We sell robot arms and their accessories by catalogue to university labs, technical colleges and small automation shops. Customers keep asking for a life-size right hand that bolts to the arm and works the same day.

1. Volume is 500 hands a year. Building one should cost us no more than 1,200 euros, with tooling paid off over two years.
2. The hand has five fingers and eleven joints under six separately controlled motions: one for each finger, one to bend the thumb and one to swing it across the palm. The controller is inside.
3. It stands no more than 210 mm above the arm's mounting face, measures no more than 85 mm across the knuckles and weighs no more than 550 g.
4. A fingertip presses with 4 N when straight and 8 N when bent; the thumb presses with 8 N. Every motion runs its full range within 1 s.
5. One straight finger carries 49 N at its tip, pushed toward the back of the hand. The thumb carries 39 N pushing it open. The grip holds when the supply is cut.
6. A knock on the back of a straight finger does no damage.
7. Palm and fingertips hold smooth objects, and the fingertips work a touchscreen.
8. The arm's cable has a four-pole M8 plug carrying 12 to 24 V DC and RS485. The hand may draw 48 W.
9. The arm's adapter has a 36 g6 spigot, 8 mm long, rising from a flat shoulder. Four radial M3 threads sit 4 mm above the shoulder, at 45 degrees to the palm.
10. Use is indoors and dry, for 250,000 grips.
11. A customer can change a broken finger with hand tools.
12. We are a small precision-metal shop. Two fitters assemble everything, and any mould must open in one straight pull.

# The design

**Five kilos on one straight finger**

The passive load sizes the fingers, not the grip. I take the pad 64 mm from the knuckle on the index finger. Eleven joints under six motions mean that five joints must follow others, so each fingertip is coupled to its knuckle and turns almost degree for degree with it. That adds about 32 mm to the effective lever. So 49 N becomes 49 × 96 mm = 4.7 N m at the knuckle, held with no current.

A worm wheel in the knuckle would lock by itself. But a wheel that fits a life-size knuckle has a pitch radius near 6 mm, so a tooth sees 780 N. At module 0.5 and 4 mm of face that is over 1,000 MPa, which no bronze stands. A cord on a similar lever carries much the same force, stretches, and needs a brake on every motor. A screw pushing and pulling a rod spreads the load over many threads and locks itself, so I use that.

The rod's link acts 6.45 mm from the knuckle's axis when the finger is straight, so it pulls with 4.7 N m / 6.45 mm = 730 N. I follow that force down:

- The drive link is 2 mm hard-rolled 301 stainless, with about 170 MPa across its eyes.
- Its 2.5 mm pin bends to roughly 1,000 MPa, so it must be a hardened dowel.
- The M4 stainless screw sees 730 N / 7.75 mm² = 94 MPa at its core.
- The knuckle pin also takes the coupling links' pull, about 1,000 N in all: 105 MPa in double shear. Spread evenly over the ear, that load bends it to about 400 MPa, where a rivet of 304 yields. So it is tempered 420 stainless, as at the thumb's root: 650 / 400 = 1.6 against yield.
- Two M2 screws hold each finger to the frame, with about 500 N each, or 240 MPa.
- At the wrist the same load puts about 400 N on each of the two harder-worked M3 screws.

**Room for six motors**

One motor size serves everywhere: a 10 mm coreless gearmotor with encoder, 38.5 mm long. In a finger it gives 2.2 mN m through a 20:1 head, a 24:19 gear pair and a 0.7 mm lead. At 80, 95 and 33 % efficiency that is 78 N on the rod. On the smallest lever of 6.5 mm it makes 0.51 N m, and 4 N at a straight tip needs 4 × 96 mm = 0.38 N m. For a bent finger's 8 N the current may rise to 1 A, which gives 157 N and 1.0 N m. Even 9.8 N takes only 0.92 N m there, spring and friction included. Once the finger has gripped, the screw holds and the current can go.

Motor and screw in line would be the simplest drive. But the screw's gear already lies 54 mm below the knuckle, and 38.5 mm more would end about 15 mm above the mounting face, inside the wrist and across the thumb's root. So the motor lies behind its screw, joined to it by spur gears of module 0.5. The lower palm is then free for the thumb.

The rod is the nut: phosphor bronze, 6 mm thick, tapped M4 and sliding in a reamed bore of the 7075 housing. A thrust ball bearing takes the pull and a small radial bearing centres the screw. At 20,000 rpm the rod moves 14.7 mm/s, so its 12.4 mm stroke takes 0.84 s and bends the knuckle 78 degrees.

**Letting a finger fold**

A locked screw makes a knock on the back dangerous, as the blow would end in the thin links. I let the drive pin sit at the end of a curved slot in the proximal segment. A blow runs the pin up the slot and folds a straight finger about 65 degrees, the little one 60. A return spring brings it back. The spring must fit inside the finger, and at 7 N its hooks already reach 1,100 MPa, so I can't make it much stronger.

The segments are milled from 7075. Index and ring share one length, and three fingers share one distal core. Die casting would need a separate tool for each of three segment lengths, too much for 500 hands a year. The flat links are laser-cut and reamed. A clip holds each knuckle pin. The clipped end stands out 1.6 mm, so on the index and little finger it faces the neighbour, where 6 mm are free, and not the knuckle rim, which leaves about 1 mm. The rivets of the tip joints have a shoulder, so setting the tail doesn't pinch the fork, and they drill out for repair.

**The thumb**

The thumb carries its own screw drive inside its body. Here the rod pushes to close, and two long links from the root make tip and thumb close together. They cross from the pad's side of the root to the back of the tip's pivot, so gripping always pulls on them; thin links pushed over 70 mm could buckle. I size for 49 N, above the 39 N asked: 180 N in each link, and 350 MPa where it is bowed to stay inside the cover. The rod gives at least 78 N × 29 mm = 2.3 N m. The pad is some 84 mm up, so 8 N takes 0.7 N m on the body, which leaves room for the tip's faster turn.

For the swing, the gearmotor alone gives 2.2 mN m × 28 × 0.72 = 44 mN m, while 8 N on the open pad, 41 mm off the axis, needs 0.33 N m. A worm with a 30-tooth bronze wheel brings it to 0.40 N m and locks it. The carrier is one piece with its 8 mm journal, in two flanged ball bearings. At 49 N the upper one sees about 500 N of its 590 N static rating.

**Frame, skin and leads**

A 9 mm milled 7075 frame carries everything and stands on a turned aluminium collar that takes the arm's spigot. Back cover and shells are PC-ABS, split at a flat seam with draft, so each mould opens in one pull. A 0.9 mm silicone glove covers the palm, its lip clamped at the seam. The fingertips are silicone moulded onto their cores, in a conductive grade for touchscreens.

One board lies under the back cover with all its sockets on the open side. Six ribbon leads reach it, and only the thumb's moves, in a free loop beside the swing axis. The M8 socket's leads pass up through the collar.

**Putting it together**

Each finger is built with its drive on the bench, then screwed to the frame with two screws from the back. The swing drive and wrist follow, then palm shell and glove, the thumb, the board, and last the back shell, rim and cover. The cover's two screws hide between the finger roots. To change a finger, the covers, glove and palm shell come off first; it is a bench job, but needs only hand tools.

**Going back over the list**

1. Cost: not costed; pieces, motors, moulds and fitters' hours must be summed against the 1,200 euros before release. One motor size, shared finger pieces, and milling instead of casting dies serve it.
2. Eleven joints, six motions, controller inside: met.
3. Height 187 mm and knuckles 76 mm: met. The specified mass is 457 g; my sum of the pieces runs about 40 g higher, still under 550 g.
4. Forces: met on paper, to be tested; a bent finger needs the 1 A limit. Times: 0.84 s for a finger, about 0.7 s for either thumb motion; met.
5. 49 N and 39 N: to be proof-tested. The knuckle pin is the piece to watch: it has 1.6 against yield if its load spreads evenly over the ear. The thrust bearing's static rating has yet to be compared with the 730 N. Holding without supply: screws and worm lock on paper. The worm's lead angle is 4.8 degrees, so it needs a friction of 0.08 where the screws need 0.055. That leaves little margin in grease, so its hold under vibration is to be tested; if it creeps, the worm must be thicker, with a smaller angle.
6. Knock: not shown. The slot lets a finger fold 60 to 65 degrees, but a harder blow still ends in the drive link, and how much that stands must be worked out. The fold also has a price. The spring holds a finger open with only 3 N × 4.2 mm = 13 N mm, so a tenth of a newton on the back of the tip folds it. Whether so weak a hold will do is still to be asked of the buyer.
7. Grip and touchscreen: to be tested.
8. Plug and RS485: met, with a four-pole M8 socket and a transceiver on the board. Supply: full load is 36 W at the motors, so 48 W is met in steady running. The current limits alone would miss it: four fingers moving at 1 A and 12 V take 48 W before thumb and board are counted. So the controller caps the hand's total draw at 48 W. Full load takes 36 W and the board 3.3 V × 0.6 A = 2 W, so the cap doesn't slow it. At 12 V these 38 W are 3.2 A and the cap is 4 A; the slow 3 A fuse carries either for far longer than the second a motion takes.
9. Adapter: met in nominal size, with a 36 mm bore 8.5 mm deep and four radial screw holes 4 mm up. The bore has no tolerance in the model yet; H7 would leave the spigot 0.009 to 0.050 mm of play, measured on the diameter.
10. Indoors and dry: met; the joints are open, with no seals. The 250,000 grips are to be tested, and the spring hooks and bronze nuts are what I would watch: the hooks' fatigue at 1,100 MPa and the nuts' wear must first be calculated.
11. Finger change: met, with the covers off and the thumb first driven open to face the palm.
12. Straight-pull moulds: met, though glove and thumb sleeve must be stretched off their cores. Assembly by two fitters: not shown; 500 a year is about two hands a working day, and the hours for one are still to be added up.

design.py (build123d, millimetres) builds the pieces and their assembly, and ends with product, the parts list, where each made piece names the folder of its shop programs. Its other words: bodies: what moves as one, the first standing still; joins: how the copies of a body hold; joints: a tree, each at 0 in the pose drawn; stops: copies that meet at the end of a range; loops: pins that close a linkage; couples: gears, screws, belts and cables; springs: their two ends; cables: drawn only; order: each copy with the way it comes from, and how far; show: about six seconds of the product at work; stands: false if it is held, hung or bolted down; mounted: what a wall, door or bench holds; part_of: the larger machine; yearly: how many are made in a year; spec: the ratings, loads, sizes and flows of such a product; drives: what moves each axis; tools: tool points with their payload. Part 1 of 3:

FILE: design.py
"""Five-finger robot hand, right: eleven joints, six drives, controller inside."""
import math
from bisect import bisect
from collections import namedtuple
from functools import cache
from itertools import accumulate

from build123d import *

# The back of the hand faces -y, the thumb is at -x. Side outlines are (y, z), front outlines (x, z).

# ---- Wrist
COLLAR_D, COLLAR_TOP_D, COLLAR_H, COLLAR_SHOULDER = 49, 44.6, 18, 11.5
SPIGOT_D, SPIGOT_BORE_L = 36, 8.5  # takes the arm adapter's spigot, 36 g6 x 8, whose shoulder bears on the collar's underside
LEAD_ROOM_D, DECK = 34, 3.2  # room for the leads above the spigot, and the floor over it
ADAPTER_SCREW_Z, ADAPTER_SCREWS = 4, 4  # radial M3 screws into the adapter
SOCKET_Z, SOCKET_Y, SOCKET_SEAT_D, SOCKET_TAIL = 10.6, -22, 14.4, 4  # M8 x 1 panel socket, whose tail ends outside the spigot's bore
FOOT_HALF, FOOT_BACK, FOOT_FRONT, FOOT_SUNK = 14, -12, 0, 1  # the frame's foot in the deck
FOOT_SCREWS = [(x, y) for x in (-10.5, 10.5) for y in (-9, -3)]
DECK_WAY = (6, 5.5, 7.5)  # x, y, diameter of the way for the supply leads

# ---- Palm. Rows: z, x from, x to, depth from y = 0, fullness (2 is an ellipse)
BACK_ROWS = [(16, -20.6, 21.6, 21.2, 2.1), (19, -24.6, 24.4, 21.2, 2.2), (24, -28.8, 27.4, 21.2, 2.5), (31, -31.4, 30.2, 21.3, 2.7), (42, -33.6, 33.2, 21.6, 2.9),
             (58, -35.5, 35.9, 21.3, 3.1), (75, -36.5, 37.5, 20.2, 3), (90, -36.8, 38.2, 18.8, 2.8), (105, -36.8, 38.2, 18, 2.8), (120, -36.4, 37.8, 16.8, 2.8)]
PALM_DEPTHS = [(21.2, 2.1), (21.2, 2.3), (21, 3), (20.4, 3.8), (17.6, 4.2), (14.9, 5.8), (14.4, 6.4), (13.4, 6), (13, 5.6), (13, 5.6)]
PALM_ROWS = [(*row[:3], *depth) for row, depth in zip(BACK_ROWS, PALM_DEPTHS)]
HALF_LAP = 0.6  # each half body runs this far past the seam at y = 0
VALLEY_DEPTH, VALLEY_FROM, VALLEY_TO, KNUCKLE_PITCH = 1.3, 72, 112, 19  # hollows between the knuckles
COVER_WALL, LEDGE_WALL, GLOVE_WALL, SHELL_WALL, SEAM = 1.5, 1.2, 0.9, 1.2, 0.05
COVER_FROM, COVER_SIDE_TOP = 29, 88
COVER_EDGE = [(-13, COVER_FROM + 0.6, 9), (-10.2, 81, 9), (0, COVER_SIDE_TOP)]
EDGE_DRAFT = 0.015  # rise for each millimetre along the pull, on the ends of moulded walls
SHUT_OFF = 0.06  # the same, where the halves of a mould shut on each other
SCALLOPS = [(-42, 105.6), (-35, 106.4), (-28, 106.4), (-19.5, 104.4), (-8.3, 106.8), (1.5, 104.8), (10.5, 104.9), (21, 102.3), (29.5, 102), (36, 100.9), (44, 98.6)]  # at y = 0
SCALLOP_RISE = 0.4  # the cover's edge rises this much for each millimetre toward the back
RIM_H, RIM_PROUD, RIM_REACH = 2.2, 0.4, -8.2
RIBS, RIB_L, RIB_R, RIB_SUNK = [(-28.3, 102.6), (-8.3, 104.2), (9.8, 102.8), (28.5, 99.4)], 5.4, 2.9, 2.1
LIGHT_Z, LIGHT_W, LIGHT_H, LIGHT_Y, LIGHT_T = 39.3, 4.2, 2.4, -21.6, 4
PALM_TOP = [(-42, 89), (-8.3, 94.5), (20, 91.5), (44, 86)]
PALM_CHEEK_Y, PALM_CHEEK_Z = 3.4, 99.5
GATE_RIB_X, GATE_RIB_T, GATE_W = 17, 1.2, 3  # the palm shell is gated under a rib inside its lower edge, where the vestige clears glove and collar
GRIP_RIBS_Z = (80.3, 85.2)
COVER_SCREWS, COVER_POST_SUNK = [(-18, 100.2), (19, 96.6)], 2.4
HOOK_X, HOOK_Y, HOOK_Z, HOOK_REACH, HOOK_T = (-6, 0.5), -18.2, 28.95, 2, 1.2  # the cover's lower end hooks under the shell
RIM_SCREWS = [(-17.9, 105.4), (1.2, 103.4)]
BACK_SCREWS, BACK_SEAT_Y = [(-26.5, 45.6), (26.5, 45.6)], -10.4
PALM_SCREWS, PALM_SEAT_Y, WELL_D, STUD_L = [(0.5, 85), (2, 49), (19.5, 43)], 0, 4.2, 4.5
SWING_WINDOW, SWING_SILL = (22, 28, 24.6, 34), 5  # in the palm shell, for the end of the swing motor
LIP_T, LIP_SQUEEZE, STUD_SQUEEZE = 0.8, 0.15, 0.6  # the glove's lip runs all round the palm shell's edge, where back shell and collar clamp it
TONGUE_Z, TONGUE_H, TONGUE_SUNK, GROOVE_W, TONGUE_SQUEEZE = (22, 48), 2.2, 1.5, 0.9, 0.25  # beside the thumb the lip has a tongue in the back shell's edge
LEDGE_WINDOW = (24.4, 31)  # half width and lower edge of the opening for the board

# ---- Frame and board
FRAME_BACK, FRAME_FRONT, FRAME_END_BACK, WING_BACK = -11, -2, -7.2, -8.6
BOARD_Y, BOARD_T, BOARD_HALF, BOARD_FROM, BOARD_TO, BOARD_CORNER = -13.7, 1, 23, 26.5, 82.5, 7.5
BOARD_SCREWS = [(-15, 31.7), (15, 31.7), (-17.4, 79), (18.3, 79)]
FINGER_SOCKETS_X, FINGER_SOCKETS_Z = (-15, -5, 5, 15), 66
HEADER_AT, THUMB_SOCKET_AT, SWING_SOCKET_AT = (5.6, 34.4), (-6.6, 35.6), (14.7, 39.8)  # all sockets lie on the board's open side
LEAD_WAY_HALF, LEAD_WAY_FROM, LEAD_WAY_TO, NOTCH_TO = 11, 26, 40, 30.4  # the leads come through the frame and a notch in the board

# ---- Fingers. Origin on the knuckle's axis
Finger = namedtuple("Finger", "name knuckle lean length curl coils")  # coils: of its spring
FINGERS = [Finger("index", (-27.6, -0.3, 108.6), -2, 31, 0, 34), Finger("middle", (-8.3, -2.3, 112), 0, 35.2, 3, 39),
           Finger("ring", (10.6, -0.3, 108.6), 3, 31, 0, 34), Finger("little", (29.5, -0.3, 105.2), 5, 27.5, 0, 30)]
INDEX, MIDDLE, RING, LITTLE = FINGERS
FINGER_RANGE = 78  # at 82 degrees the segment meets its housing
FINGER_W, CHANNEL_W, FORK_W, SLOT_W = 12.8, 8.4, 8.2, 5.75
PIVOT_D, PIN_D, PIN_RUN_D, PIN_PRESS = 2.5, 2, 2.05, 0.02
DRIVE_PIN_D = 2.5  # 5 kg on a straight finger's tip pull on it with 730 N: 1030 MPa in hardened steel, and 170 MPa across the eyes of the drive link
ANCHOR_SLOT_Z, CORE_SLOT_Z = 3.4, 4.4  # floors of the slots for the links
ANCHOR, CRANK, TIP_LUG = (-3.4, 6.1), (7.3, 6.8), (6.6, 2)  # coupling link on the knuckle; drive pin; coupling link on the distal segment
FOLD_SLOT, FOLD_SLOT_W = [CRANK, (6.1, 10.8), (3.4, 13.8)], DRIVE_PIN_D + 0.1
LITTLE_FOLD_SLOT = [*FOLD_SLOT[:2], (3.9, 13.4)]  # ends before the pin's sleeves reach this finger's steeper coupling links
BACK_AT_ROOT, BACK_AT_EAR, ROOT_Z, FINGER_WALL, CHANNEL_DEPTH, CHANNEL_R = -7.7, -4.2, 6, 1, 13.9, 2.6
BACK_WINDOW_TOP, BRIDGE_FROM = 14.3, 12.6
BRIDGE_TO, MIDDLE_BRIDGE_TO, LITTLE_BRIDGE_TO = 17, 20, 14.5  # the belly's bridge ends blunt, before the channel thins it to an edge
SLEEVE_WAY_Y = 7.8  # floor of the back's window, under the bridge: the pin's sleeves pass there as the finger folds
LINK_T, LINK_GAP, EYE_R, SPACER_D = 0.8, 4, 1.9, 2.7  # a spacer on each pin holds the coupling links apart, and backs them in the press
DRIVE_LINK_T, DRIVE_EYES_R = 2, (2.1, 2.3)
PIN_SLEEVE_D, PIN_SLEEVE_L = 3.5, 2.9  # one each side of the drive link: they back it in the press and keep its pin in the finger
SPRING_D, SPRING_WIRE = 3.8, 0.5  # its hooks are 2.8 inside; it pulls 2 to 3 N when straight and 7 N when bent, which is 1100 MPa in the hooks
SPRING_WAY_D, SPRING_WAY_GAP = 5, 0.15  # a groove in the channel's floor keeps the coils off the edge of the back's window as the finger bends
SKIN_FROM, BLADE_W = 4.6, 5
# Rows of the silicone tips: z, half width, y from, y to, fullness
LONG_TIP = [(SKIN_FROM, 5.5, -2.2, 9.2, 3.2), (6.8, 6.4, -2.5, 10, 3), (10, 5.9, -1.8, 10.3, 2.8), (17, 5.7, -0.3, 11.2, 2.6), (23, 5.6, 1.2, 13.1, 2.5), (28, 5.5, 2.8, 15.4, 2.4),
            (33, 5.2, 6, 16.7, 2.3), (36.5, 4.6, 9, 16.9, 2.2), (38.8, 3.5, 11.4, 16.6, 2.1), (40.1, 2.1, 13, 15.9, 2), (40.6, 0.7, 14, 15, 2)]
SHORT_TIP = [(SKIN_FROM, 5.5, -2.2, 9.2, 3.2), (6.8, 6.1, -2.5, 10, 3), (10, 5.6, -1.6, 10.4, 2.8), (16, 5.2, 0.2, 12, 2.6), (21, 5, 2.2, 13.4, 2.4), (25, 4.8, 4.8, 14, 2.3),
             (28, 4, 7.6, 14, 2.2), (30.1, 2.5, 10.1, 13.6, 2.1), (31, 0.7, 11.6, 12.7, 2)]
LONG_BLADE, SHORT_BLADE = [(5.8, 17, 3.1), (11.4, 30.5, 2.1)], [(5.6, 14, 3.1), (9.4, 23, 2)]
NAIL_PROUD, DOT_R, DOT_SUNK = 0.35, 0.9, 0.45

# ---- Screw drive, the same in fingers and thumb. Origin on the knuckle's axis
MODULE, SCREW_TEETH, PINION_TEETH, BACKLASH = 0.5, 19, 24, 0.03
ROD_Y = 6.2
MOTOR_Y = ROD_Y - MODULE * (SCREW_TEETH + PINION_TEETH) / 2
ROD_D, ROD_PLAY, ROD_EYE_Z, ROD_L, ROD_NOSE, ROD_FLATS = 6, 0.04, -2.5, 24.7, 2.4, 5
ROD_FOOT_D, ROD_FOOT_H, OVERRUN = 6.8, 1.5, 0.25  # the rod's foot meets a shoulder in its housing this far past the end of its stroke
ROD_STROKE = 12.4
SCREW_D, LEAD, SCREW_TIP_Z = 4, 0.7, -20.2
MOTOR_D, GEARHEAD_L, MOTOR_L, ENCODER_L = 10, 11, 25, 2.5
SHAFT_D, SHAFT_FLAT, PILOT_D, PILOT_H, MOTOR_SCREW_X, MOTOR_FLOOR = 2.5, 0.9, 4, 0.5, 3.5, 1.4
GEARMOTOR_L = GEARHEAD_L + MOTOR_L + ENCODER_L
BEARING_D, BEARING_W = 9, 4  # 684 ball bearing and F4-9M thrust bearing
Clip = namedtuple("Clip", "groove outside t land")  # DIN 6799; land: the shaft that backs its groove
PIN_CLIP, SCREW_CLIP, SWING_CLIP = Clip(1.9, 4.5, 0.5, 1), Clip(3.2, 7, 0.6, 1), Clip(6, 12, 0.7, 1.2)
GROOVE_PLAY, SLIDE_FIT = 0.05, 0.01
BLOCK_TOP, BLOCK_T, BLOCK_W, WEB, NOSE_R, CUP_R = -43.6, 5.5, 13.2, 1, 5.4, 6
BEARING_Z = BLOCK_TOP + 1 - BEARING_W  # the outer ring stands 1 out of the block and centres the housing
THRUST_Z = BEARING_Z - WEB - BEARING_W
MOTOR_Z = THRUST_Z + MOTOR_FLOOR
GEAR_W, GEAR_COLLAR = 2.5, 0.4
GEAR_Z = THRUST_Z - GEAR_COLLAR - GEAR_W
BLOCK_SCREWS = [(-5, 2.4), (5, 2.4)]
HOUSING_W, HOUSING_BACK, HOUSING_FOOT, COLUMN_R, COLUMN_TOP, CLIP_WAY = 11, 0.8, 8, 4.4, -12.5, 2
NECK_BACK, NECK_FRONT, NECK_FROM, NECK_TO = -2.5, 2.9, -11.3, -4
NECK_SCREWS = [(-2.8, -7.7), (2.8, -7.7)]

# ---- Thumb. Origin where its swing and bend axes cross; y toward its pad
THUMB_ROOT, SWING_TILT, THUMB_LEAN = (-22.5, 22.8, 38.3), 15, 16
SWING_RANGE, THUMB_RANGE = (0, 90), (-11, 7)  # the tip's line runs from 31 degrees open to upright
TIP_PIVOT, TIP_CURL = (-4.8, 69), 35
THUMB_DRIVE_AT = (-10, 71)
THUMB_ROD_BACK, THUMB_STROKE = 2.7, (-5.7, 4.1)  # how far the rod stands behind a straight finger's, and its way from there to open and to closed
THUMB_COLUMN_TOP, THUMB_NECK_W, THUMB_NECK_FRONT, THUMB_NECK_TOP, THUMB_BOSS_R = -14.2, 10, 4, -7, 2.1
THUMB_BLOCK_SCREWS, THUMB_CORNER_R = [*BLOCK_SCREWS, (-4.8, 9.8), (4.8, 9.8)], 1.8
THRUST_RING_H, GEAR_HUB_D, THUMB_GEAR_FLAT, THUMB_SCREW_TIP_Z = 0.6, 5.5, 1.6, -16
RING_EAR_W, RING_EAR_REACH, RING_EAR_R, RING_SLOT_W = 3.2, 6.4, 0.3, 3.6  # the thrust ring's two ears, and their slot across the housing's foot
# The long links cross from the pad's side of the root to the back of the tip's pivot, so that every grip pulls on them.
PUSH_LUG, PULL_LUG, THUMB_ANCHOR = (-10.2, -1.3), (-3, -3), (11.5, 4.5)
TIP_W, TIP_POCKET_BACK, RECESS_D, RECESS_H = 16.4, -7.4, 4.6, 0.5
THUMB_SKIN_FROM, PAD_PROUD = 4.9, 0.25
THUMB_TIP = [(THUMB_SKIN_FROM, 8.4, -13.6, 3, 4.4), (8, 8.3, -13.6, 3, 3.3), (13, 7.7, -13.5, 1.7, 2.6), (18, 6.7, -13.5, -0.7, 2.4), (21.5, 5.4, -13.3, -3.1, 2.2), (24, 3.4, -12.2, -5.6, 2), (25, 0.9, -9.8, -8.1, 2)]
THUMB_COVER = [(37, -21.9, 1.7, 9.9, 4), (50, -21.9, 1.8, 9.9, 4), (66, -21.9, 2.8, 10.2, 5.3)]
THUMB_COVER_FROM, THUMB_COVER_TO, THUMB_COVER_WALL, THUMB_SCREW_AT, THUMB_SCREW_SEAT = 39, 63.8, 1.1, (-12.2, 51), 8.6
SLEEVE = [(1, 4, -15, -3, 2.4), (4.6, 8.6, -21.4, 2, 2.6), (9.6, 11.4, -24.4, 7, 2.9), (17, 12, -24.5, 12, 3.1), (29, 11.6, -23.9, 9.8, 3.5), (42, 11, -23.1, 3, 4), (48, 11, -23, 2.9, 4)]
SLEEVE_WALL, SLEEVE_TOP = 1.2, [(-26, 42.6), (6, 45.4)]
BEAD_H, BEAD_PROUD = 1.4, 0.8  # the sleeve's bead catches under the thumb's covers
SKIRT_R, SKIRT_ROOM_R, SKIRT_FOLDS, SKIRT_HEM, SKIRT_SLANT = 19.5, 17.7, (-32, 8, 30, 52), -4.3, 16  # the sleeve's foot turns inside the glove's bulge
BULGE_R, BULGE_ROOM_R, BULGE_FOLDS, BULGE_MOUTH, BULGE_SUNK = 21.6, 19.8, (-46, -24, -1), (-0.2, 0.44, 0.88), 0.5
FOLD_DEPTH, SKIRT_POLE = 0.8, (0, -0.3, 1)  # the folds' valleys lie at these latitudes
PULL_LINK_T, PULL_LINK_W, PULL_LINK_BOW = 1.2, 3, 3  # 49 N on the pad pull each with 180 N: 350 MPa in its bow
LEG_FROM, LEG_TO, LEG_FORK, TIP_FORK = 1.7, 6.5, 6, 3.3

# ---- Thumb swing. Origin as the thumb's, z along the swing axis
WORM_MODULE, WHEEL_TEETH, WORM_D, WHEEL_Z, WHEEL_W, WORM_HALF = 0.6, 30, 7.2, -11, 4, 3.2
WORM_Y = -(WORM_MODULE * WHEEL_TEETH + WORM_D) / 2
WORM_LEAD = math.pi * WORM_MODULE
WORM_ANGLE = math.degrees(math.atan(WORM_MODULE / WORM_D))
# Two F688 bearings, each good for 590 N at rest: 49 N on the pad put 500 N on the upper one and 85 MPa into the journal.
SWING_SHAFT_D, SWING_BEARING_D, SWING_BEARING_W, FLANGE_D, FLANGE_T, SWING_FLAT, SHOULDER_R = 8, 16, 4, 18, 0.8, 3.4, 5
SWING_TOP, EAR_GAP, EAR_R = -3.8, 5.4, 9.4
GAP_TOP = SWING_TOP - SWING_BEARING_W
GAP_BOTTOM = GAP_TOP - EAR_GAP
SWING_BOTTOM = GAP_BOTTOM - SWING_BEARING_W
CARRIER_FOOT, CARRIER_TAIL = SWING_TOP + 0.3, 10
STOP_GAP, STOP_TOP, STOP_OUT = 0.4, -1.8, 10.4  # the carrier's arm and tail meet this horn 3 degrees outside each end of the range
BUSH_BORE, BUSH_D, BUSH_L, BUSH_FLANGE_D, BUSH_FLANGE_T = 2, 4, 3, 5, 0.5  # carries the worm's far end, and its thrust that way
BUSH_TO = -WORM_HALF - BUSH_FLANGE_T
BUSH_FROM = -WORM_HALF - BUSH_L
WORM_JOURNAL_D, WORM_WAY_D, WORM_END_PLAY, WORM_SEAT_FROM, WORM_NOSE_D, WORM_FLANGE_D = 4, 9, 0.05, 5.4, 5.5, 11
BRACKET_FOOT_FROM, BRACKET_FACE, PLATE_T = -1.2, 7.4, 2
SWING_MOTOR_X, SWING_MOTOR_SHAFT_L = BRACKET_FACE + PLATE_T, 5.5
PLATE_SCREWS = [(WORM_Y - 7.2, WHEEL_Z - 0.5), (WORM_Y, WHEEL_Z - 7.2)]
BRACKET_SCREWS, BRACKET_Z, BRACKET_SUNK = [(-19.4, 27.6), (-19.4, 36)], (25, 39.6), 1.2

PITCH = {1.6: 0.35, 2: 0.4, 2.5: 0.45, 3: 0.5, 4: 0.7, 8: 1}
UP = (Align.CENTER, Align.CENTER, Align.MIN)


# ==== Sketch and feature helpers
def band(circles):
    """An outline that runs anticlockwise round circles (u, v, r); a negative r is a hollow, 0 a sharp corner."""
    circles = [(*c, 0)[:3] for c in circles]
    pairs = list(zip(circles, circles[1:] + circles[:1]))
    outward = [math.atan2(b[1] - a[1], b[0] - a[0]) - math.acos((a[2] - b[2]) / math.dist(a[:2], b[:2])) for a, b in pairs]
    on = lambda c, t: (c[0] + c[2] * math.cos(t), c[1] + c[2] * math.sin(t))
    edges = []
    for (a, b), t, t_next in zip(pairs, outward, outward[1:] + outward[:1]):
        edges.append(Edge.make_line(on(a, t), on(b, t)))
        if b[2]:
            sweep = (t_next - t) % math.tau - math.tau * (b[2] < 0)
            edges.append(Edge.make_three_point_arc(on(b, t), on(b, t + sweep / 2), on(b, t_next)))
    return Face(Wire(edges))


def outline(corners):
    """An outline through corners (u, v), or (u, v, r) where they are rounded."""
    if sum(a[0] * b[1] - b[0] * a[1] for a, b in zip(corners, corners[1:] + corners[:1])) < 0:
        corners = corners[::-1]
    circles = []
    for before, here, after in zip(corners[-1:] + corners[:-1], corners, corners[1:] + corners[:1]):
        r, at = (*here, 0)[2], Vector(*here[:2])
        back, on = (Vector(*before[:2]) - at).normalized(), (Vector(*after[:2]) - at).normalized()
        centre = at + (back + on).normalized() * (r / math.sin(math.acos(back.dot(on)) / 2)) if r else at
        circles.append((centre.X, centre.Y, math.copysign(r, on.cross(back).Z)))
    return band(circles)


def oblong(u0, u1, v0, v1, r=0):
    return outline([(u0, v0, r), (u1, v0, r), (u1, v1, r), (u0, v1, r)])


def disc(u, v, d):
    return Pos(u, v) * Face(Wire.make_circle(d / 2))


def across(side_outline, x0, x1, mode=Mode.ADD):
    extrude(Plane.YZ.offset(x0) * side_outline, x1 - x0, dir=(1, 0, 0), mode=mode)


def deep(front_outline, y0, y1, mode=Mode.ADD):
    extrude(Plane.XZ.offset(-y0) * front_outline, y1 - y0, dir=(0, 1, 0), mode=mode)


def upright(plan, z0, z1, mode=Mode.ADD):
    extrude(Plane.XY.offset(z0) * plan, z1 - z0, dir=(0, 0, 1), mode=mode)


def spun(corners, at=(0, 0, 0), way=(0, 0, 1)):
    """A round solid from its half section (radius, distance along the axis)."""
    return Plane(at, z_dir=way).location * Solid.revolve(Plane.XZ * outline(corners), 360, Axis.Z)


def ball(r, at=(0, 0, 0), pole=(0, 0, 1)):
    return Solid.make_sphere(r, Plane(at, z_dir=pole))


def turned_by(point, degrees):
    """A point (y, z) after its link has bent toward the palm."""
    c, s = math.cos(math.radians(degrees)), math.sin(math.radians(degrees))
    return (point[0] * c + point[1] * s, point[1] * c - point[0] * s)


def plus(a, b):
    return tuple(p + q for p, q in zip(a, b))


def spot(place, x, y, z):
    return tuple(round(v, 4) for v in (place * Pos(x, y, z)).position)


def heading(place, x, y, z):
    return tuple(round(v, 6) for v in (place * Pos(x, y, z)).position - place.position)


# kind: drill, ream, tap, seat (milled, with a flat floor) or sink (drilled, with a flat floor). lead: the chamfer at its mouth. A blind tapped hole is drilled two pitches deeper.
Hole = namedtuple("Hole", "kind at way d depth lead blind", defaults=(0, False))


def make_holes(holes):
    for h in holes:
        r = h.d / 2
        corners = [(0, 0), (r + h.lead, 0), (r, h.lead), (r, h.depth)] if h.lead else [(0, 0), (r, 0), (r, h.depth)]
        if h.kind == "tap" and h.blind:
            core, floor = (h.d - PITCH[h.d]) / 2, h.depth + 2 * PITCH[h.d]
            corners += [(core, h.depth), (core, floor), (0, floor + core * math.tan(math.radians(31)))]
        else:
            corners += [(0, h.depth)]
        add(spun(corners, h.at, h.way), mode=Mode.SUBTRACT)


def gear_outline(teeth, module=MODULE):
    """Involute teeth of 20 degrees with round roots, the first on +x."""
    pitch_r, angle = module * teeth / 2, math.radians(20)
    base, tip, root = pitch_r * math.cos(angle), pitch_r + module, pitch_r - 1.25 * module
    involute = lambda a: math.tan(a) - a
    half = lambda r: (math.pi * module / 2 - BACKLASH) / (2 * pitch_r) + involute(angle) - involute(math.acos(min(base / r, 1)))
    polar = lambda r, a: (r * math.cos(a), r * math.sin(a))
    low = pitch_r - module
    start, edges = max(base, low), []
    for k in range(teeth):
        mid, step = k * math.tau / teeth, math.tau / teeth
        for side in (-1, 1):
            edges.append(Edge.make_three_point_arc(*(polar(r, mid + side * half(r)) for r in (start, pitch_r, tip))))
            if low < start:
                edges.append(Edge.make_line(polar(low, mid + side * half(low)), polar(start, mid + side * half(start))))
        edges.append(Edge.make_three_point_arc(*(polar(tip, mid + side * half(tip)) for side in (-1, 0, 1))))
        edges.append(Edge.make_three_point_arc(polar(low, mid + half(low)), polar(root, mid + step / 2), polar(low, mid + step - half(low))))
    return Face(Wire(edges))


def d_outline(d, flat):
    """A round with one flat on +x."""
    y = math.sqrt(d * d / 4 - flat * flat)
    return Face(Wire([Edge.make_three_point_arc((flat, y), (-d / 2, 0), (flat, -y)), Edge.make_line((flat, -y), (flat, y))]))


# ==== Sculpted bodies, lofted along z
def evenly(rows, count):
    """Rows at even steps, on curves that pass through the given ones and never overshoot them."""
    steps = [math.hypot(b[0] - a[0], max(abs(v - u) for u, v in zip(a[1:4], b[1:4]))) for a, b in zip(rows, rows[1:])]
    rates = [[(v - u) / h for u, v in zip(a, b)] for a, b, h in zip(rows, rows[1:], steps)]
    slopes = [rates[0], *([2 * p * q / (p + q) if p * q > 0 else 0 for p, q in zip(a, b)] for a, b in zip(rates, rates[1:])), rates[-1]]
    out = []
    for i in range(count):
        s, k = i * sum(steps) / (count - 1), 0
        while k < len(steps) - 1 and s > steps[k]:
            s, k = s - steps[k], k + 1
        t, h = s / steps[k], steps[k]
        out.append([(1 + 2 * t) * (1 - t) ** 2 * a + t * (1 - t) ** 2 * h * p + t * t * (3 - 2 * t) * b + t * t * (t - 1) * h * q for a, b, p, q in zip(rows[k], rows[k + 1], slopes[k], slopes[k + 1])])
    return out


def row_at(rows, z):
    fine = evenly(rows, 200)
    return min(fine, key=lambda row: abs(row[0] - z))


def thinned(rows, wall, inward):
    """Rows of the room inside a wall; inward says which way each of the three sizes moves."""
    near = [(rows[max(k - 1, 0)], rows[min(k + 1, len(rows) - 1)]) for k in range(len(rows))]
    return [(row[0], *(row[i] + way * wall * math.hypot(1, (b[i] - a[i]) / (b[0] - a[0])) for i, way in enumerate(inward, 1)), row[4]) for row, (a, b) in zip(rows, near)]


def arch_points(z, x0, x1, foot, crown, n, draft=0, hollow=None):
    """From (x1, foot) over the crown to (x0, foot); both ends lean in by the draft."""
    middle, half, high = (x0 + x1) / 2, (x1 - x0) / 2, crown - foot
    lean, points = math.tan(math.radians(draft)) * abs(high), []
    for k in range(401):
        t = k * math.pi / 400
        rise = abs(math.sin(t)) ** (2 / n) if 0 < k < 400 else 0
        x = middle + (half - lean * rise) * math.copysign(abs(math.cos(t)) ** (2 / n), math.cos(t))
        points.append(Vector(x, foot + high * rise + (hollow(x, z) if hollow else 0), z))
    return points


def arch(z, x0, x1, foot, crown, n, draft=0, hollow=None, steps=8):
    fine = arch_points(z, x0, x1, foot, crown, n, draft, hollow)
    run = [0, *accumulate(math.dist(tuple(a), tuple(b)) for a, b in zip(fine, fine[1:]))]
    spots = [(bisect(run, s := run[-1] * k / steps) - 1, s) for k in range(1, steps)]
    points = [fine[0], *(fine[i] + (fine[i + 1] - fine[i]) * ((s - run[i]) / (run[i + 1] - run[i])) for i, s in spots), fine[-1]]
    lean = math.tan(math.radians(draft))
    ways = [Vector(-lean, way * math.copysign(1, crown - foot), 0).normalized() * (run[-1] / steps) for way in (1, -1)]
    return Edge.make_spline(points, ways, parameters=list(range(steps + 1)), scale=False)


def round_body(rows, count, wall=0):
    """A solid through rows (z, half width, y from, y to, fullness)."""
    rows = evenly(thinned(rows, wall, (-1, 1, -1)), count)
    return Solid.make_loft([Wire([arch(z, -w, w, (y0 + y1) / 2, y, n) for y in (y0, y1)]) for z, w, y0, y1, n in rows])


def half_body(rows, side, wall, count, steps, hollow=None):
    """One side of a solid through rows (z, x from, x to, depth, fullness), less a wall, with 1.5 degrees of draft."""
    foot = -side * HALF_LAP
    rows = evenly(thinned(rows, wall, (1, -1, -1)), count)
    return Solid.make_loft([Wire([arch(z, x0, x1, foot, side * depth, n, 1.5, hollow, steps), Edge.make_line((x0, foot, z), (x1, foot, z))]) for z, x0, x1, depth, n in rows])


def valleys(x, z):
    along = min(max((z - VALLEY_FROM) / (VALLEY_TO - VALLEY_FROM), 0), 1)
    wave = (x - MIDDLE.knuckle[0]) / KNUCKLE_PITCH
    return VALLEY_DEPTH * along * along * (3 - 2 * along) * math.sin(math.pi * wave) ** 2 * (-1 < wave < 2)


@cache
def back_body(wall=0.0):
    return half_body(BACK_ROWS, -1, wall, 20, 28, valleys)


@cache
def palm_body(wall=0.0):
    return half_body(PALM_ROWS, 1, wall, 20, 20)


@cache
def thumb_cover_body(side, wall=0.0):
    return half_body(THUMB_COVER, side, wall, 4, 12)


@cache
def sleeve_body(wall=0.0):
    return round_body(SLEEVE, 16, wall)


def under_curve(points, lift=0):
    """The front outline below a smooth edge."""
    points = [(x, z + lift) for x, z in points]
    a, b = points[0], points[-1]
    return Face(Wire([Edge.make_spline([Vector(p) for p in points]), Edge.make_line(b, (b[0], 0)), Edge.make_line((b[0], 0), (a[0], 0)), Edge.make_line((a[0], 0), a)]))


def under_scallops(lift=0):
    way = Vector(0, -1, SCALLOP_RISE)
    return Solid.extrude(Pos(way * -20) * (Plane.XZ * under_curve(SCALLOPS, lift)), way * 50)


def drafted(depth, z0, z1, seam=0):
    """The side outline of a moulding's length: both ends lean in from the seam."""
    lean = abs(depth) * EDGE_DRAFT
    return outline([(seam, z0), (depth, z0 + lean), (depth, z1 - lean), (seam, z1)])


def tongue_outline(width):
    """A strip of the front outline that follows the seam beside the thumb."""
    rows = [row for row in evenly(thinned(BACK_ROWS, TONGUE_SUNK, (1, -1, -1)), 40) if TONGUE_Z[0] < row[0] < TONGUE_Z[1]]
    line = Edge.make_spline([Vector(x0, z) for z, x0, *_ in rows])
    flanks = [Edge.make_spline([line @ (k / 8) + (line % (k / 8)).rotate(Axis.Z, side) * width / 2 for k in range(9)]) for side in (90, -90)]
    ends = [Edge.make_three_point_arc(flanks[0] @ t, line @ t + line % t * (t - 0.5) * width, flanks[1] @ t) for t in (0, 1)]
    return Face(Wire([*flanks, *ends]))


def cover_zone(gap=0):
    """The side outline of the back cover."""
    return outline([(-40, COVER_FROM - 1.4 - gap), *((y + gap, z - gap, *r) for y, z, *r in COVER_EDGE[:-1]), (gap, COVER_SIDE_TOP - gap), (gap, 130), (-40, 130)])


# ==== Where the links stand
def finger_place(f):
    return Pos(f.knuckle) * Rot(0, f.lean, 0)


def distal_place(f):
    return finger_place(f) * Pos(0, 0, f.length) * Rot(-f.curl, 0, 0)


def tip_lug(f):
    return plus((0, f.length), turned_by(TIP_LUG, f.curl))


def on_frame(f, x, z):
    """A point of a finger in the frame's front outline."""
    return spot(finger_place(f), x, 0, z)[::2]


def pin_place(place, at, x=0, way=1):
    """For a piece along z that lies across a link, from x on."""
    return place * Pos(x, *at) * Rot(0, 90 * way, 0)


def link_place(place, a, b, x):
    """For a flat link drawn along +x, from pin a toward pin b."""
    return place * Plane((x, *a), x_dir=(0, b[0] - a[0], b[1] - a[1]), z_dir=(1, 0, 0)).location


def screw_place(at, head_toward):
    return Plane(at, z_dir=head_toward).location


SWING = Pos(THUMB_ROOT) * Rot(-SWING_TILT, 0, 0)
CARRIER = SWING * Rot(0, 0, -90)
THUMB = CARRIER * Rot(THUMB_LEAN, 0, 0)
TIP = THUMB * Pos(0, *TIP_PIVOT) * Rot(-TIP_CURL, 0, 0)
DRIVE_IN_THUMB = Pos(0, *THUMB_DRIVE_AT) * Rot(0, 0, 180)
DRIVES = [*map(finger_place, FINGERS), THUMB * DRIVE_IN_THUMB]
ROD_EYE = (ROD_Y, ROD_EYE_Z)
THUMB_ROD_EYE = (THUMB_DRIVE_AT[0] - ROD_Y, THUMB_DRIVE_AT[1] + ROD_EYE_Z - THUMB_ROD_BACK)
THUMB_PUSH, THUMB_PULL = (plus(TIP_PIVOT, turned_by(lug, TIP_CURL)) for lug in (PUSH_LUG, PULL_LUG))
THUMB_PULL_FROM = turned_by(THUMB_ANCHOR, THUMB_LEAN)
NECK_PIVOT = (THUMB_DRIVE_AT[0] - TIP_PIVOT[0], TIP_PIVOT[1] - THUMB_DRIVE_AT[1])
PULL_LINK_X = THUMB_NECK_W / 2 + 0.15
PULL_GRIP = 2 * (PULL_LINK_X + PULL_LINK_T)
WORM_PLACE = SWING * Pos(0, WORM_Y, WHEEL_Z) * Rot(0, 90, 0)


# ==== Wrist, frame and board
def collar_holes():
    radial = [(math.cos(a := math.radians(45 + k * 360 / ADAPTER_SCREWS)), math.sin(a)) for k in range(ADAPTER_SCREWS)]
    return [Hole("seat", (0, -COLLAR_D / 2, SOCKET_Z), (0, 1, 0), SOCKET_SEAT_D, COLLAR_D / 2 + SOCKET_Y), Hole("tap", (0, SOCKET_Y, SOCKET_Z), (0, 1, 0), 8, 6),
            *(Hole("drill", (c * COLLAR_D / 2, s * COLLAR_D / 2, ADAPTER_SCREW_Z), (-c, -s, 0), 3.2, 7, 1.3) for c, s in radial),
            *(Hole("drill", (x, y, COLLAR_H - FOOT_SUNK), (0, 0, -1), 3.2, DECK) for x, y in FOOT_SCREWS),
            Hole("drill", (*DECK_WAY[:2], COLLAR_H), (0, 0, -1), DECK_WAY[2], DECK)]


COLLAR_OUTSIDE = [(COLLAR_D / 2 - 0.4, 0), (COLLAR_D / 2, 0.4), (COLLAR_D / 2, COLLAR_SHOULDER, 10), (COLLAR_TOP_D / 2, COLLAR_H)]
COLLAR_INSIDE = [(LEAD_ROOM_D / 2, COLLAR_H - DECK), (LEAD_ROOM_D / 2, SPIGOT_BORE_L), (SPIGOT_D / 2, SPIGOT_BORE_L), (SPIGOT_D / 2, 0.4), (SPIGOT_D / 2 + 0.4, 0)]


def make_collar():
    with BuildPart() as part:
        revolve(Plane.XZ * outline([*COLLAR_OUTSIDE, (0, COLLAR_H), (0, COLLAR_H - DECK), *COLLAR_INSIDE]), Axis.Z)
        upright(oblong(-FOOT_HALF - 2.2, FOOT_HALF + 2.2, FOOT_BACK - 0.05, FOOT_FRONT + 0.05, 2.2), COLLAR_H - FOOT_SUNK, COLLAR_H, Mode.SUBTRACT)
        make_holes(collar_holes())
    return part.part


def frame_holes():
    y, holes = (0, 1, 0), []
    for f in FINGERS:
        seat = f.knuckle[1] + NECK_BACK
        for x, z in (on_frame(f, *at) for at in NECK_SCREWS):
            holes += [Hole("seat", (x, FRAME_BACK, z), y, 4.2, seat - 2.4 - FRAME_BACK), Hole("drill", (x, FRAME_BACK, z), y, 2.2, FRAME_FRONT - FRAME_BACK)]
    through = lambda kind, at, d, back=FRAME_BACK: Hole(kind, (at[0], back, at[1]), y, d, FRAME_FRONT - back)
    holes += [Hole("seat", (x, FRAME_BACK, z), y, 5.2, COVER_POST_SUNK) for x, z in COVER_SCREWS]
    holes += [through("drill", at, 2.2) for at in COVER_SCREWS] + [through("tap", at, 2) for at in RIM_SCREWS + PALM_SCREWS]
    holes += [through("tap", at, 2, WING_BACK) for at in BACK_SCREWS]
    holes += [Hole("tap", (x, BOARD_Y, z), y, 2, 6, blind=True) for x, z in BOARD_SCREWS]
    for x, z in BRACKET_SCREWS:
        holes += [Hole("seat", (x, FRAME_BACK, z), y, 5, 2.6), through("drill", (x, z), 2.7)]
    return holes + [Hole("tap", (x, y, COLLAR_H - FOOT_SUNK), (0, 0, 1), 3, 6.6, blind=True) for x, y in FOOT_SCREWS]


def make_frame():
    foot = COLLAR_H - FOOT_SUNK
    in_finger = lambda f, corners: outline([(*on_frame(f, x, z), r) for x, z, r in corners])
    with BuildPart() as part:
        wing = [(29.2, 42.2, 2), (29.2, 49, 2), (23, 50, 0)]
        right = [(FOOT_HALF, foot), (FOOT_HALF, 23, 2), (20, 28, 3), (21, 41.8, 2), *wing]
        left = [(FOOT_HALF, foot), (FOOT_HALF, 23, 1.6), (21.6, 23.8, 2), (24, 30, 3), (24, 42, 1.6), *wing]  # wider, under the swing bracket
        bar = [(*on_frame(LITTLE, -7, -11.3), 0), (*on_frame(LITTLE, 5.6, -11.3), 1), (*on_frame(LITTLE, 5.6, -4.2), 1), on_frame(LITTLE, -6.8, -4.2), on_frame(RING, 6.8, -4.2), on_frame(RING, -6.8, -4.2),
               (*on_frame(MIDDLE, 6.8, -4.2), 1), (*on_frame(MIDDLE, -12, -4.2), 2), (*on_frame(INDEX, 6.8, -4.2), 0), (*on_frame(INDEX, -5.6, -4.2), 1), (*on_frame(INDEX, -5.6, -11.3), 1), on_frame(INDEX, 4, -11.3)]
        deep(outline([*right, *bar, *((-x, *rest) for x, *rest in left[::-1])]), FRAME_BACK, FRAME_FRONT)
        deep(outline([(-FOOT_HALF, foot), (FOOT_HALF, foot), (FOOT_HALF, 23), (-FOOT_HALF, 23)]), FOOT_BACK, FOOT_FRONT)
        for x, z in BOARD_SCREWS:
            deep(disc(x, z, 5), BOARD_Y, FRAME_BACK)
        for f in FINGERS:
            half = [(5.5, -11.4, 1.6), (5.5, BLOCK_TOP + HOUSING_FOOT, 0), (7, BLOCK_TOP + 1.5, 1.6), (7, GEAR_Z - 1.2, 1.6)]
            deep(in_finger(f, half + [(-x, z, r) for x, z, r in half[::-1]]), BOARD_Y, 1, Mode.SUBTRACT)  # room for motor and gears
            seat = HOUSING_W / 2 + 0.05
            deep(in_finger(f, [(x - 2 * (f is INDEX and x < 0) + 2 * (f is LITTLE and x > 0), z, 0) for x, z in ((-seat, -16), (seat, -16), (seat, 0), (-seat, 0))]), f.knuckle[1] + NECK_BACK, 1, Mode.SUBTRACT)
        for side, x in ((-1, 21.6), (1, 23.4)):
            deep(oblong(side * x, side * 40, 90, 115), BOARD_Y, FRAME_END_BACK, Mode.SUBTRACT)
            deep(oblong(side * 23, side * 40, 40, 54, 1.6), BOARD_Y, WING_BACK, Mode.SUBTRACT)
        deep(oblong(-LEAD_WAY_HALF, LEAD_WAY_HALF, LEAD_WAY_FROM, LEAD_WAY_TO, 3), BOARD_Y, 1, Mode.SUBTRACT)
        deep(oblong(-19, -4, 43, 51.8, 2), BOARD_Y, 1, Mode.SUBTRACT)  # the board's bulk capacitor
        deep(oblong(-30, THUMB_ROOT[0] + BRACKET_FACE + 1.8, BRACKET_Z[0] - 0.03, BRACKET_Z[1] + 0.03, 1.6), FRAME_FRONT - BRACKET_SUNK, 1, Mode.SUBTRACT)  # keys the swing bracket
        make_holes(frame_holes())
    return part.part


def make_board():
    with BuildPart() as part:
        upright(outline(board_corners()), 0, BOARD_T)
        make_holes(Hole("drill", (x, z, 0), (0, 0, 1), 2.2, BOARD_T) for x, z in BOARD_SCREWS)
    return part.part


def board_corners():
    half = [(LEAD_WAY_HALF - 2, NOTCH_TO), (LEAD_WAY_HALF, BOARD_FROM), (BOARD_HALF - BOARD_CORNER, BOARD_FROM), (BOARD_HALF, BOARD_FROM + 1.5 * BOARD_CORNER), (BOARD_HALF, BOARD_TO - 1.5), (BOARD_HALF - 1.5, BOARD_TO)]
    return half + [(-x, z) for x, z in half[::-1]]


# ==== Covers
def post(x, z, d, y0, y1):
    """A moulded boss, d across at its free end y0, with 1 degree of draft."""
    return Solid.make_cone(d / 2, d / 2 + abs(y1 - y0) * math.tan(math.radians(1)), abs(y1 - y0), Plane((x, y0, z), z_dir=(0, y1 - y0, 0)))


def capsule(a, b, r):
    length, quarter = (b - a).length, r * math.sqrt(0.5)
    half = [Edge.make_three_point_arc((0, -r), (quarter, -quarter), (r, 0)), Edge.make_line((r, 0), (r, length)),
            Edge.make_three_point_arc((r, length), (quarter, length + quarter), (0, length + r)), Edge.make_line((0, length + r), (0, -r))]
    return Plane(a, x_dir=(b - a).cross(Vector(1, 0, 0)), z_dir=b - a).location * Solid.revolve(Plane.XZ * Face(Wire(half)), 360, Axis.Z)


def under_back(x, z, sunk):
    """The point so far under the back's surface."""
    z, x0, x1, depth, n = row_at(BACK_ROWS, z)
    points = arch_points(z, x0, x1, HALF_LAP, -depth, n, 1.5, valleys)
    i = min(range(1, 400), key=lambda i: abs(points[i].X - x))
    return points[i] + (points[i + 1] - points[i - 1]).normalized().cross(Vector(0, 0, 1)) * sunk


def make_back_cover():
    with BuildPart() as part:
        add(back_body())
        across(cover_zone(), -45, 45, Mode.INTERSECT)
        add(under_scallops(), mode=Mode.INTERSECT)
        add(Solid.extrude(Plane.XZ.offset(17) * oblong(HOOK_X[0] - 0.5, HOOK_X[1] + 0.5, HOOK_Z, HOOK_Z + 2), (0, -6, 0)) & back_body())
        ribs = [[under_back(x, z + end * RIB_L / 2, RIB_SUNK) for end in (-1, 1)] for x, z in RIBS]
        add([capsule(*ends, RIB_R) for ends in ribs])
        add(back_body(COVER_WALL), mode=Mode.SUBTRACT)
        add([capsule(*ends, 1) for ends in ribs], mode=Mode.SUBTRACT)  # keeps the wall even
        for x, z in COVER_SCREWS:
            add(post(x, z, 4, FRAME_BACK + COVER_POST_SUNK, -20) & back_body(COVER_WALL / 2))
            deep(disc(x, z, 1.6), FRAME_BACK - 3.7, FRAME_BACK + COVER_POST_SUNK, Mode.SUBTRACT)
        root, tip = HOOK_Y - 2.2, HOOK_Z - HOOK_REACH
        across(outline([(root, HOOK_Z), (HOOK_Y, HOOK_Z), (HOOK_Y, tip), (HOOK_Y + HOOK_T, tip), (HOOK_Y + HOOK_T, HOOK_Z + HOOK_T), (root, HOOK_Z + HOOK_T)]), *HOOK_X)
        deep(light_outline(0.2), -25, -15, Mode.SUBTRACT)
    return part.part


def light_outline(play=0):
    end = (LIGHT_W - LIGHT_H) / 2
    return band([(-end, LIGHT_Z, (LIGHT_H + play) / 2), (end, LIGHT_Z, (LIGHT_H + play) / 2)])


def make_light_window():
    with BuildPart() as part:
        upright(Pos(0, -LIGHT_Z) * light_outline(), 0, LIGHT_T)
    return part.part


RIM_TAB_T = 1.5
RIM_HOLES = [Hole("drill", (x, FRAME_BACK - RIM_TAB_T - 0.1, z), (0, 1, 0), 2.2, RIM_TAB_T + 0.2) for x, z in RIM_SCREWS]


def make_knuckle_rim(drilled=True):
    with BuildPart() as part:
        add(back_body(-RIM_PROUD))
        across(oblong(-30, 0, 90, 119.5), -45, 45, Mode.INTERSECT)
        add(under_scallops(SEAM + RIM_H), mode=Mode.INTERSECT)
        add(under_scallops(SEAM), mode=Mode.SUBTRACT)
        x, back = MIDDLE.knuckle[0], RIM_REACH + MIDDLE.knuckle[1] - INDEX.knuckle[1]
        plan = [(-35.2, 2), (-34.8, -4.5, 3), (-32.6, RIM_REACH + 0.6, 2), (x - 8, RIM_REACH, 1), (x - 6.4, back, 1), (x + 6.4, back, 1), (x + 8, RIM_REACH, 1), (34.4, RIM_REACH + 0.6, 2), (36.6, -4.5, 3), (36.8, 2)]
        upright(outline(plan), 90, 125, Mode.SUBTRACT)
        for x, z in RIM_SCREWS:
            ends = [Plane.XY.offset(z + up) * oblong(x - 2.3 - up / 100, x + 2.3 + up / 100, FRAME_BACK - RIM_TAB_T - up / 100, FRAME_BACK + up / 100).outer_wire() for up in (-2.4, 12)]
            add(Solid.make_loft(ends) & under_scallops(RIM_H / 2))
        make_holes(RIM_HOLES * drilled)
    return part.part


def make_back_shell():
    with BuildPart() as part:
        add(back_body())
        across(drafted(-30, COLLAR_H, COVER_SIDE_TOP - 0.5), -45, 45, Mode.INTERSECT)
        add(Solid.extrude(Plane.YZ.offset(-45) * cover_zone(SEAM * 2), (90, 0, 0)) - back_body(COVER_WALL + SEAM), mode=Mode.SUBTRACT)  # the ledge that the cover lies on
        add(back_body(COVER_WALL + SEAM + LEDGE_WALL), mode=Mode.SUBTRACT)
        half, low = LEDGE_WINDOW
        deep(oblong(-half, half, low, 120, 4), -30, -5, Mode.SUBTRACT)
        deep(oblong(HOOK_X[0] - 0.7, HOOK_X[1] + 0.7, HOOK_Z - 0.15, low + 1), -30, -5, Mode.SUBTRACT)  # notch for the cover's hook
        z = INDEX.knuckle[2] + GEAR_Z + GEAR_W / 2
        relief = Solid.extrude(Plane.YZ.offset(-40) * outline([(1, z - 2.8), (-10.4, z - 2.4), (-10.4, z + 2.4), (1, z + 2.8)]), (12, 0, 0))
        add(relief & back_body(COVER_WALL + 0.5), mode=Mode.SUBTRACT)  # room for the index finger's pinion
        deep(tongue_outline(GROOVE_W), -TONGUE_H - 0.4, 1, Mode.SUBTRACT)
        for x, z in BACK_SCREWS:
            add(post(x, z, 6.4, WING_BACK, -18) & back_body(COVER_WALL + 3 * SEAM))
            add(post(x, z, 4.4, BACK_SEAT_Y, -20), mode=Mode.SUBTRACT)
            deep(disc(x, z, 2.2), BACK_SEAT_Y, WING_BACK, Mode.SUBTRACT)
    return part.part


def over_palm(short=0):
    """All that lies above the palm's top edge and before its side cheeks."""
    below = Solid.extrude(Plane.XZ.offset(5) * under_curve(PALM_TOP, -short), (0, 40, -40 * EDGE_DRAFT))
    return Solid.make_box(82, 30, 50, Plane((-41, PALM_CHEEK_Y - short, 80))) - below


def palm_blank(wall, short=0):
    """The palm less a wall, with all its edges drawn back by short."""
    return (palm_body(wall) & Solid.extrude(Plane.YZ.offset(-45) * drafted(30, COLLAR_H + short, PALM_CHEEK_Z - short, short), (90, 0, 0))) - over_palm(short)


def folded_ball(r, folds, at, pole):
    """A ball with soft folds round its pole."""
    on = lambda radius, degrees: (radius * math.cos(math.radians(degrees)), radius * math.sin(math.radians(degrees)))
    stops = [-90, *folds, 90]
    edges = [Edge.make_three_point_arc(on(r - FOLD_DEPTH, a), on(r - FOLD_DEPTH * (a == -90 or b == 90), (a + b) / 2), on(r - FOLD_DEPTH, b)) for a, b in zip(stops, stops[1:])]
    half = Face(Wire([*edges, Edge.make_line(on(r - FOLD_DEPTH, 90), on(r - FOLD_DEPTH, -90))]))
    return Plane(at, z_dir=pole).location * Solid.revolve(Plane.XZ * half, 360, Axis.Z)


def thumb_ball(r):
    return ball(r, THUMB_ROOT, BULGE_MOUTH)


def gate_corner(thick=GATE_RIB_T):
    """The corner of the palm shell's room that the gate's rib fills, with its draft."""
    top = COLLAR_H + LIP_T - LIP_SQUEEZE + thick
    return Solid.make_loft([Plane.XZ.offset(-y) * oblong(GATE_RIB_X - SHUT_OFF * y, 30, 10, top + 2 * EDGE_DRAFT * y).outer_wire() for y in (-2, 20)])


def swing_window():
    """Its edges lean, as the mould's halves shut on each other there."""
    x0, x1, z0, z1 = SWING_WINDOW
    return Solid.make_loft([Plane.XZ.offset(-SWING_SILL - y) * oblong(x0 - lean, x1 + lean, z0 - lean, z1 + lean, 1).outer_wire() for y, lean in ((0, 0), (25, 25 * SHUT_OFF))])


def make_palm_shell():
    inside = GLOVE_WALL + SEAM + SHELL_WALL
    with BuildPart() as part:
        add(palm_blank(GLOVE_WALL + SEAM, LIP_T - LIP_SQUEEZE))
        add(palm_body(inside) - gate_corner(), mode=Mode.SUBTRACT)
        for a, b in zip(FINGERS, FINGERS[1:]):  # baffles between the drives
            x0, x1 = on_frame(a, HOUSING_W / 2 + 0.5, -19)[0], on_frame(b, -HOUSING_W / 2 - 0.5, -19)[0]
            z = 89 if b is LITTLE else 90.6
            sections = [Plane.XZ.offset(-y) * oblong(x0 - lean, x1 + lean, z - 0.5 - lean, z + 0.5 + lean).outer_wire() for y, lean in ((FRAME_FRONT + 0.3, 0), (14, 0.2))]
            add(Solid.make_loft(sections) & palm_body(inside - SHELL_WALL / 2))
        for x, z in PALM_SCREWS:
            add([post(x, z, 6.1, FRAME_FRONT, 22) & palm_body(inside - SHELL_WALL / 2), post(x, z, 6.1, FRAME_FRONT, 2)])
            add(post(x, z, WELL_D, PALM_SEAT_Y, 24), mode=Mode.SUBTRACT)
            deep(disc(x, z, 2.2), FRAME_FRONT, PALM_SEAT_Y, Mode.SUBTRACT)
        add(thumb_ball(BULGE_ROOM_R + 0.1), mode=Mode.SUBTRACT)
        x = THUMB_ROOT[0]
        deep(outline([(-45, 10), (x + 8.5, 10), (x + 8.5, 43.5), (-45, 43.5)]), -1, 30, Mode.SUBTRACT)  # way past the swing drive
        add(swing_window(), mode=Mode.SUBTRACT)
    return part.part

def on_palm(z, share, sunk):
    """A point under the glove's surface, a share of the way round from the little finger's side."""
    z, x0, x1, depth, n = row_at(PALM_ROWS, z)
    points = arch_points(z, x0 + sunk, x1 - sunk, -HALF_LAP, depth - sunk, n, 1.5)
    run = [0, *accumulate(math.dist(tuple(a), tuple(b)) for a, b in zip(points, points[1:]))]
    i = min(bisect(run, share * run[-1]), 400)
    return points[i - 1] + (points[i] - points[i - 1]) * ((share * run[-1] - run[i - 1]) / (run[i] - run[i - 1]))


def on_palm_front(x, z):
    z, x0, x1, depth, n = row_at(PALM_ROWS, z)
    return min(arch_points(z, x0, x1, -HALF_LAP, depth, n, 1.5), key=lambda p: abs(p.X - x)).Y


def bulge_mouth():
    """All that lies beyond the opening in which the thumb turns."""
    way = Vector(BULGE_MOUTH).normalized()
    return Solid.make_cylinder(30, 40, Plane(Vector(THUMB_ROOT) - way * BULGE_SUNK, z_dir=way))


def make_glove():
    with BuildPart() as part:
        add(palm_blank(0))
        add(folded_ball(BULGE_R, BULGE_FOLDS, THUMB_ROOT, BULGE_MOUTH) - bulge_mouth())
        dots = [on_palm(z, share, DOT_SUNK + 0.2) for share in (0.055, 0.12, 0.185) for z in range(34, 82, 5)]
        dots += [on_palm(z, 0.27 + k * 0.07, DOT_SUNK + 0.2) for k in range(8) for z in (68, 73, 78)]
        add([ball(DOT_R + 0.3, at, (0.3, 0.2, 1)) for at in dots])
        for z in GRIP_RIBS_Z:
            add(palm_body(-0.6) & Solid.extrude(Plane.YZ.offset(-40) * band([(4.2, z, 1.2), (20, z, 1.2)]), (14, 0, 0)))
        add(palm_blank(GLOVE_WALL, LIP_T), mode=Mode.SUBTRACT)
        add(palm_body(GLOVE_WALL + SHELL_WALL + 0.1), mode=Mode.SUBTRACT)
        deep(tongue_outline(GROOVE_W + TONGUE_SQUEEZE), -TONGUE_H, LIP_T / 2)
        for x, z in PALM_SCREWS:  # studs that press into the shell's screw wells, and taper with them
            top = on_palm_front(x, z) - 0.4
            add(post(x, z, WELL_D + STUD_SQUEEZE, PALM_SEAT_Y, top) & post(x, z, 8, top - STUD_L, top))
        add(thumb_ball(BULGE_ROOM_R), mode=Mode.SUBTRACT)
    return part.part


# ==== Screw drive
def housing_holes(screws, pocket, rod_reach):
    """pocket: how deep the bearings stand in the foot. rod_reach: the farthest place of the rod's eye."""
    up, foot = (0, 0, 1), (0, ROD_Y, BLOCK_TOP)
    shoulder = rod_reach + OVERRUN - ROD_L + ROD_FOOT_H
    return [Hole("seat", foot, up, BEARING_D, pocket, 0.3), Hole("sink", foot, up, ROD_FOOT_D + 0.2, shoulder - BLOCK_TOP), Hole("ream", foot, up, ROD_D, -4 - BLOCK_TOP),
            *(Hole("tap", (x, y, BLOCK_TOP), up, 1.6, 3.4, blind=True) for x, y in screws)]


def guide_plan(half, r):
    return band([(-half, HOUSING_BACK), (half, HOUSING_BACK), (half, 4), (0, ROD_Y, r), (-half, 4)])


def knuckle_holes():
    return [*housing_holes(BLOCK_SCREWS, BEARING_Z + BEARING_W - BLOCK_TOP, ROD_EYE_Z), Hole("seat", (0, ROD_Y, BLOCK_TOP), (0, 0, 1), SCREW_CLIP.outside + 1, CLIP_WAY + 0.6),
            *(Hole("tap", (x, NECK_BACK, z), (0, 1, 0), 2, 10) for x, z in NECK_SCREWS),
            Hole("ream", (FORK_W / 2, 0, 0), (-1, 0, 0), PIVOT_D, FORK_W), Hole("ream", (FORK_W / 2, *ANCHOR), (-1, 0, 0), PIN_RUN_D, FORK_W)]


def make_knuckle_housing():
    with BuildPart() as part:
        upright(guide_plan(BLOCK_W / 2, NOSE_R), BLOCK_TOP, BLOCK_TOP + HOUSING_FOOT)
        upright(guide_plan(HOUSING_W / 2, COLUMN_R), BLOCK_TOP, NECK_TO)
        upright(oblong(-3.7, 3.7, ROD_Y, 13), BLOCK_TOP, BLOCK_TOP + CLIP_WAY, Mode.SUBTRACT)  # way in for the clip
        across(outline([(NECK_FRONT, NECK_TO), (NECK_FRONT, -5.4), (6.4, -9.6), (6.4, COLUMN_TOP, 1.6), (12, COLUMN_TOP), (12, NECK_TO)]), -7, 7, Mode.SUBTRACT)
        across(oblong(NECK_BACK, NECK_FRONT, NECK_FROM, NECK_TO), -HOUSING_W / 2, HOUSING_W / 2)
        across(band([(NECK_BACK, NECK_TO), (NECK_FRONT, NECK_TO), (0, 0, NECK_FRONT), (*ANCHOR, 2.2), (-7.4, 0.2, -4.6)]), -FORK_W / 2, FORK_W / 2)
        across(oblong(-8, 5, ANCHOR_SLOT_Z, 10), -SLOT_W / 2, SLOT_W / 2, Mode.SUBTRACT)
        make_holes(knuckle_holes())
    return part.part


def motor_holes(face, way, screws):
    """In a floor that a motor stands on: the seat of its pilot, the way for its shaft, and two countersunk screws from the far side."""
    back, sunk = tuple(-w for w in way), lambda at: tuple(Vector(at) + Vector(way) * MOTOR_FLOOR)
    return [Hole("sink", face, way, PILOT_D, PILOT_H + 0.1), Hole("drill", face, way, SHAFT_D + 0.5, MOTOR_FLOOR), *(Hole("drill", sunk(at), back, 1.7, MOTOR_FLOOR, 0.95) for at in screws)]


def block_holes(screws=BLOCK_SCREWS):
    down = (0, 0, -1)
    return [Hole("seat", (0, ROD_Y, BLOCK_TOP), down, BEARING_D, BLOCK_TOP - BEARING_Z, 0.3), Hole("drill", (0, ROD_Y, BLOCK_TOP), down, 6.5, BLOCK_T),
            Hole("seat", (0, MOTOR_Y, BLOCK_TOP), down, MOTOR_D + 0.2, BLOCK_TOP - MOTOR_Z, 0.3),
            *motor_holes((0, MOTOR_Y, MOTOR_Z), down, [(x, MOTOR_Y, MOTOR_Z) for x in (-MOTOR_SCREW_X, MOTOR_SCREW_X)]), *(Hole("drill", (x, y, BLOCK_TOP), down, 1.7, BLOCK_T) for x, y in screws)]


def bearing_block_holes():
    bottom = BLOCK_TOP - BLOCK_T
    return [*block_holes(), Hole("seat", (0, ROD_Y, bottom), (0, 0, 1), BEARING_D + 0.2, THRUST_Z + BEARING_W - bottom)]


def make_bearing_block():
    half = BLOCK_W / 2
    with BuildPart() as part:
        upright(band([(0, MOTOR_Y, CUP_R), (half, HOUSING_BACK), (half, 4), (0, ROD_Y, NOSE_R), (-half, 4), (-half, HOUSING_BACK)]), BLOCK_TOP - BLOCK_T, BLOCK_TOP)
        upright(disc(0, MOTOR_Y, 2 * CUP_R), THRUST_Z, BLOCK_TOP)
        make_holes(bearing_block_holes())
    return part.part


def groove_for(clip, r, z, way):
    """The half section of a clip's groove in a shaft of radius r, from its bearing face at z onward."""
    far = z + way * (clip.t + GROOVE_PLAY)
    return [(r, z), (clip.groove / 2, z), (clip.groove / 2, far), (r, far)]


JOURNAL_D, SHOULDER_D = SCREW_D - SLIDE_FIT, 7.8
SCREW_GROOVE = groove_for(SCREW_CLIP, JOURNAL_D / 2, BEARING_Z + BEARING_W, 1)
SCREW_THREAD_FROM = SCREW_GROOVE[-1][1] + SCREW_CLIP.land


def screw_tip(z):
    return [(JOURNAL_D / 2, z - 0.5), (JOURNAL_D / 2 - 0.5, z)]


def make_lead_screw():  # M4 thread, with its gear cut on its head; a finger's grip pulls on it
    gear_top = GEAR_Z + GEAR_W
    with BuildPart() as part:
        upright(gear_outline(SCREW_TEETH), GEAR_Z, gear_top)
        add(spun([(0, gear_top), (SHOULDER_D / 2, gear_top), (SHOULDER_D / 2, THRUST_Z), (JOURNAL_D / 2, THRUST_Z), *SCREW_GROOVE, *screw_tip(SCREW_TIP_Z), (0, SCREW_TIP_Z)]))
    return part.part


PINION_BORE, PINION_FLAT = SHAFT_D + 0.05, SHAFT_FLAT + 0.02  # the flat drives, retaining compound holds it on
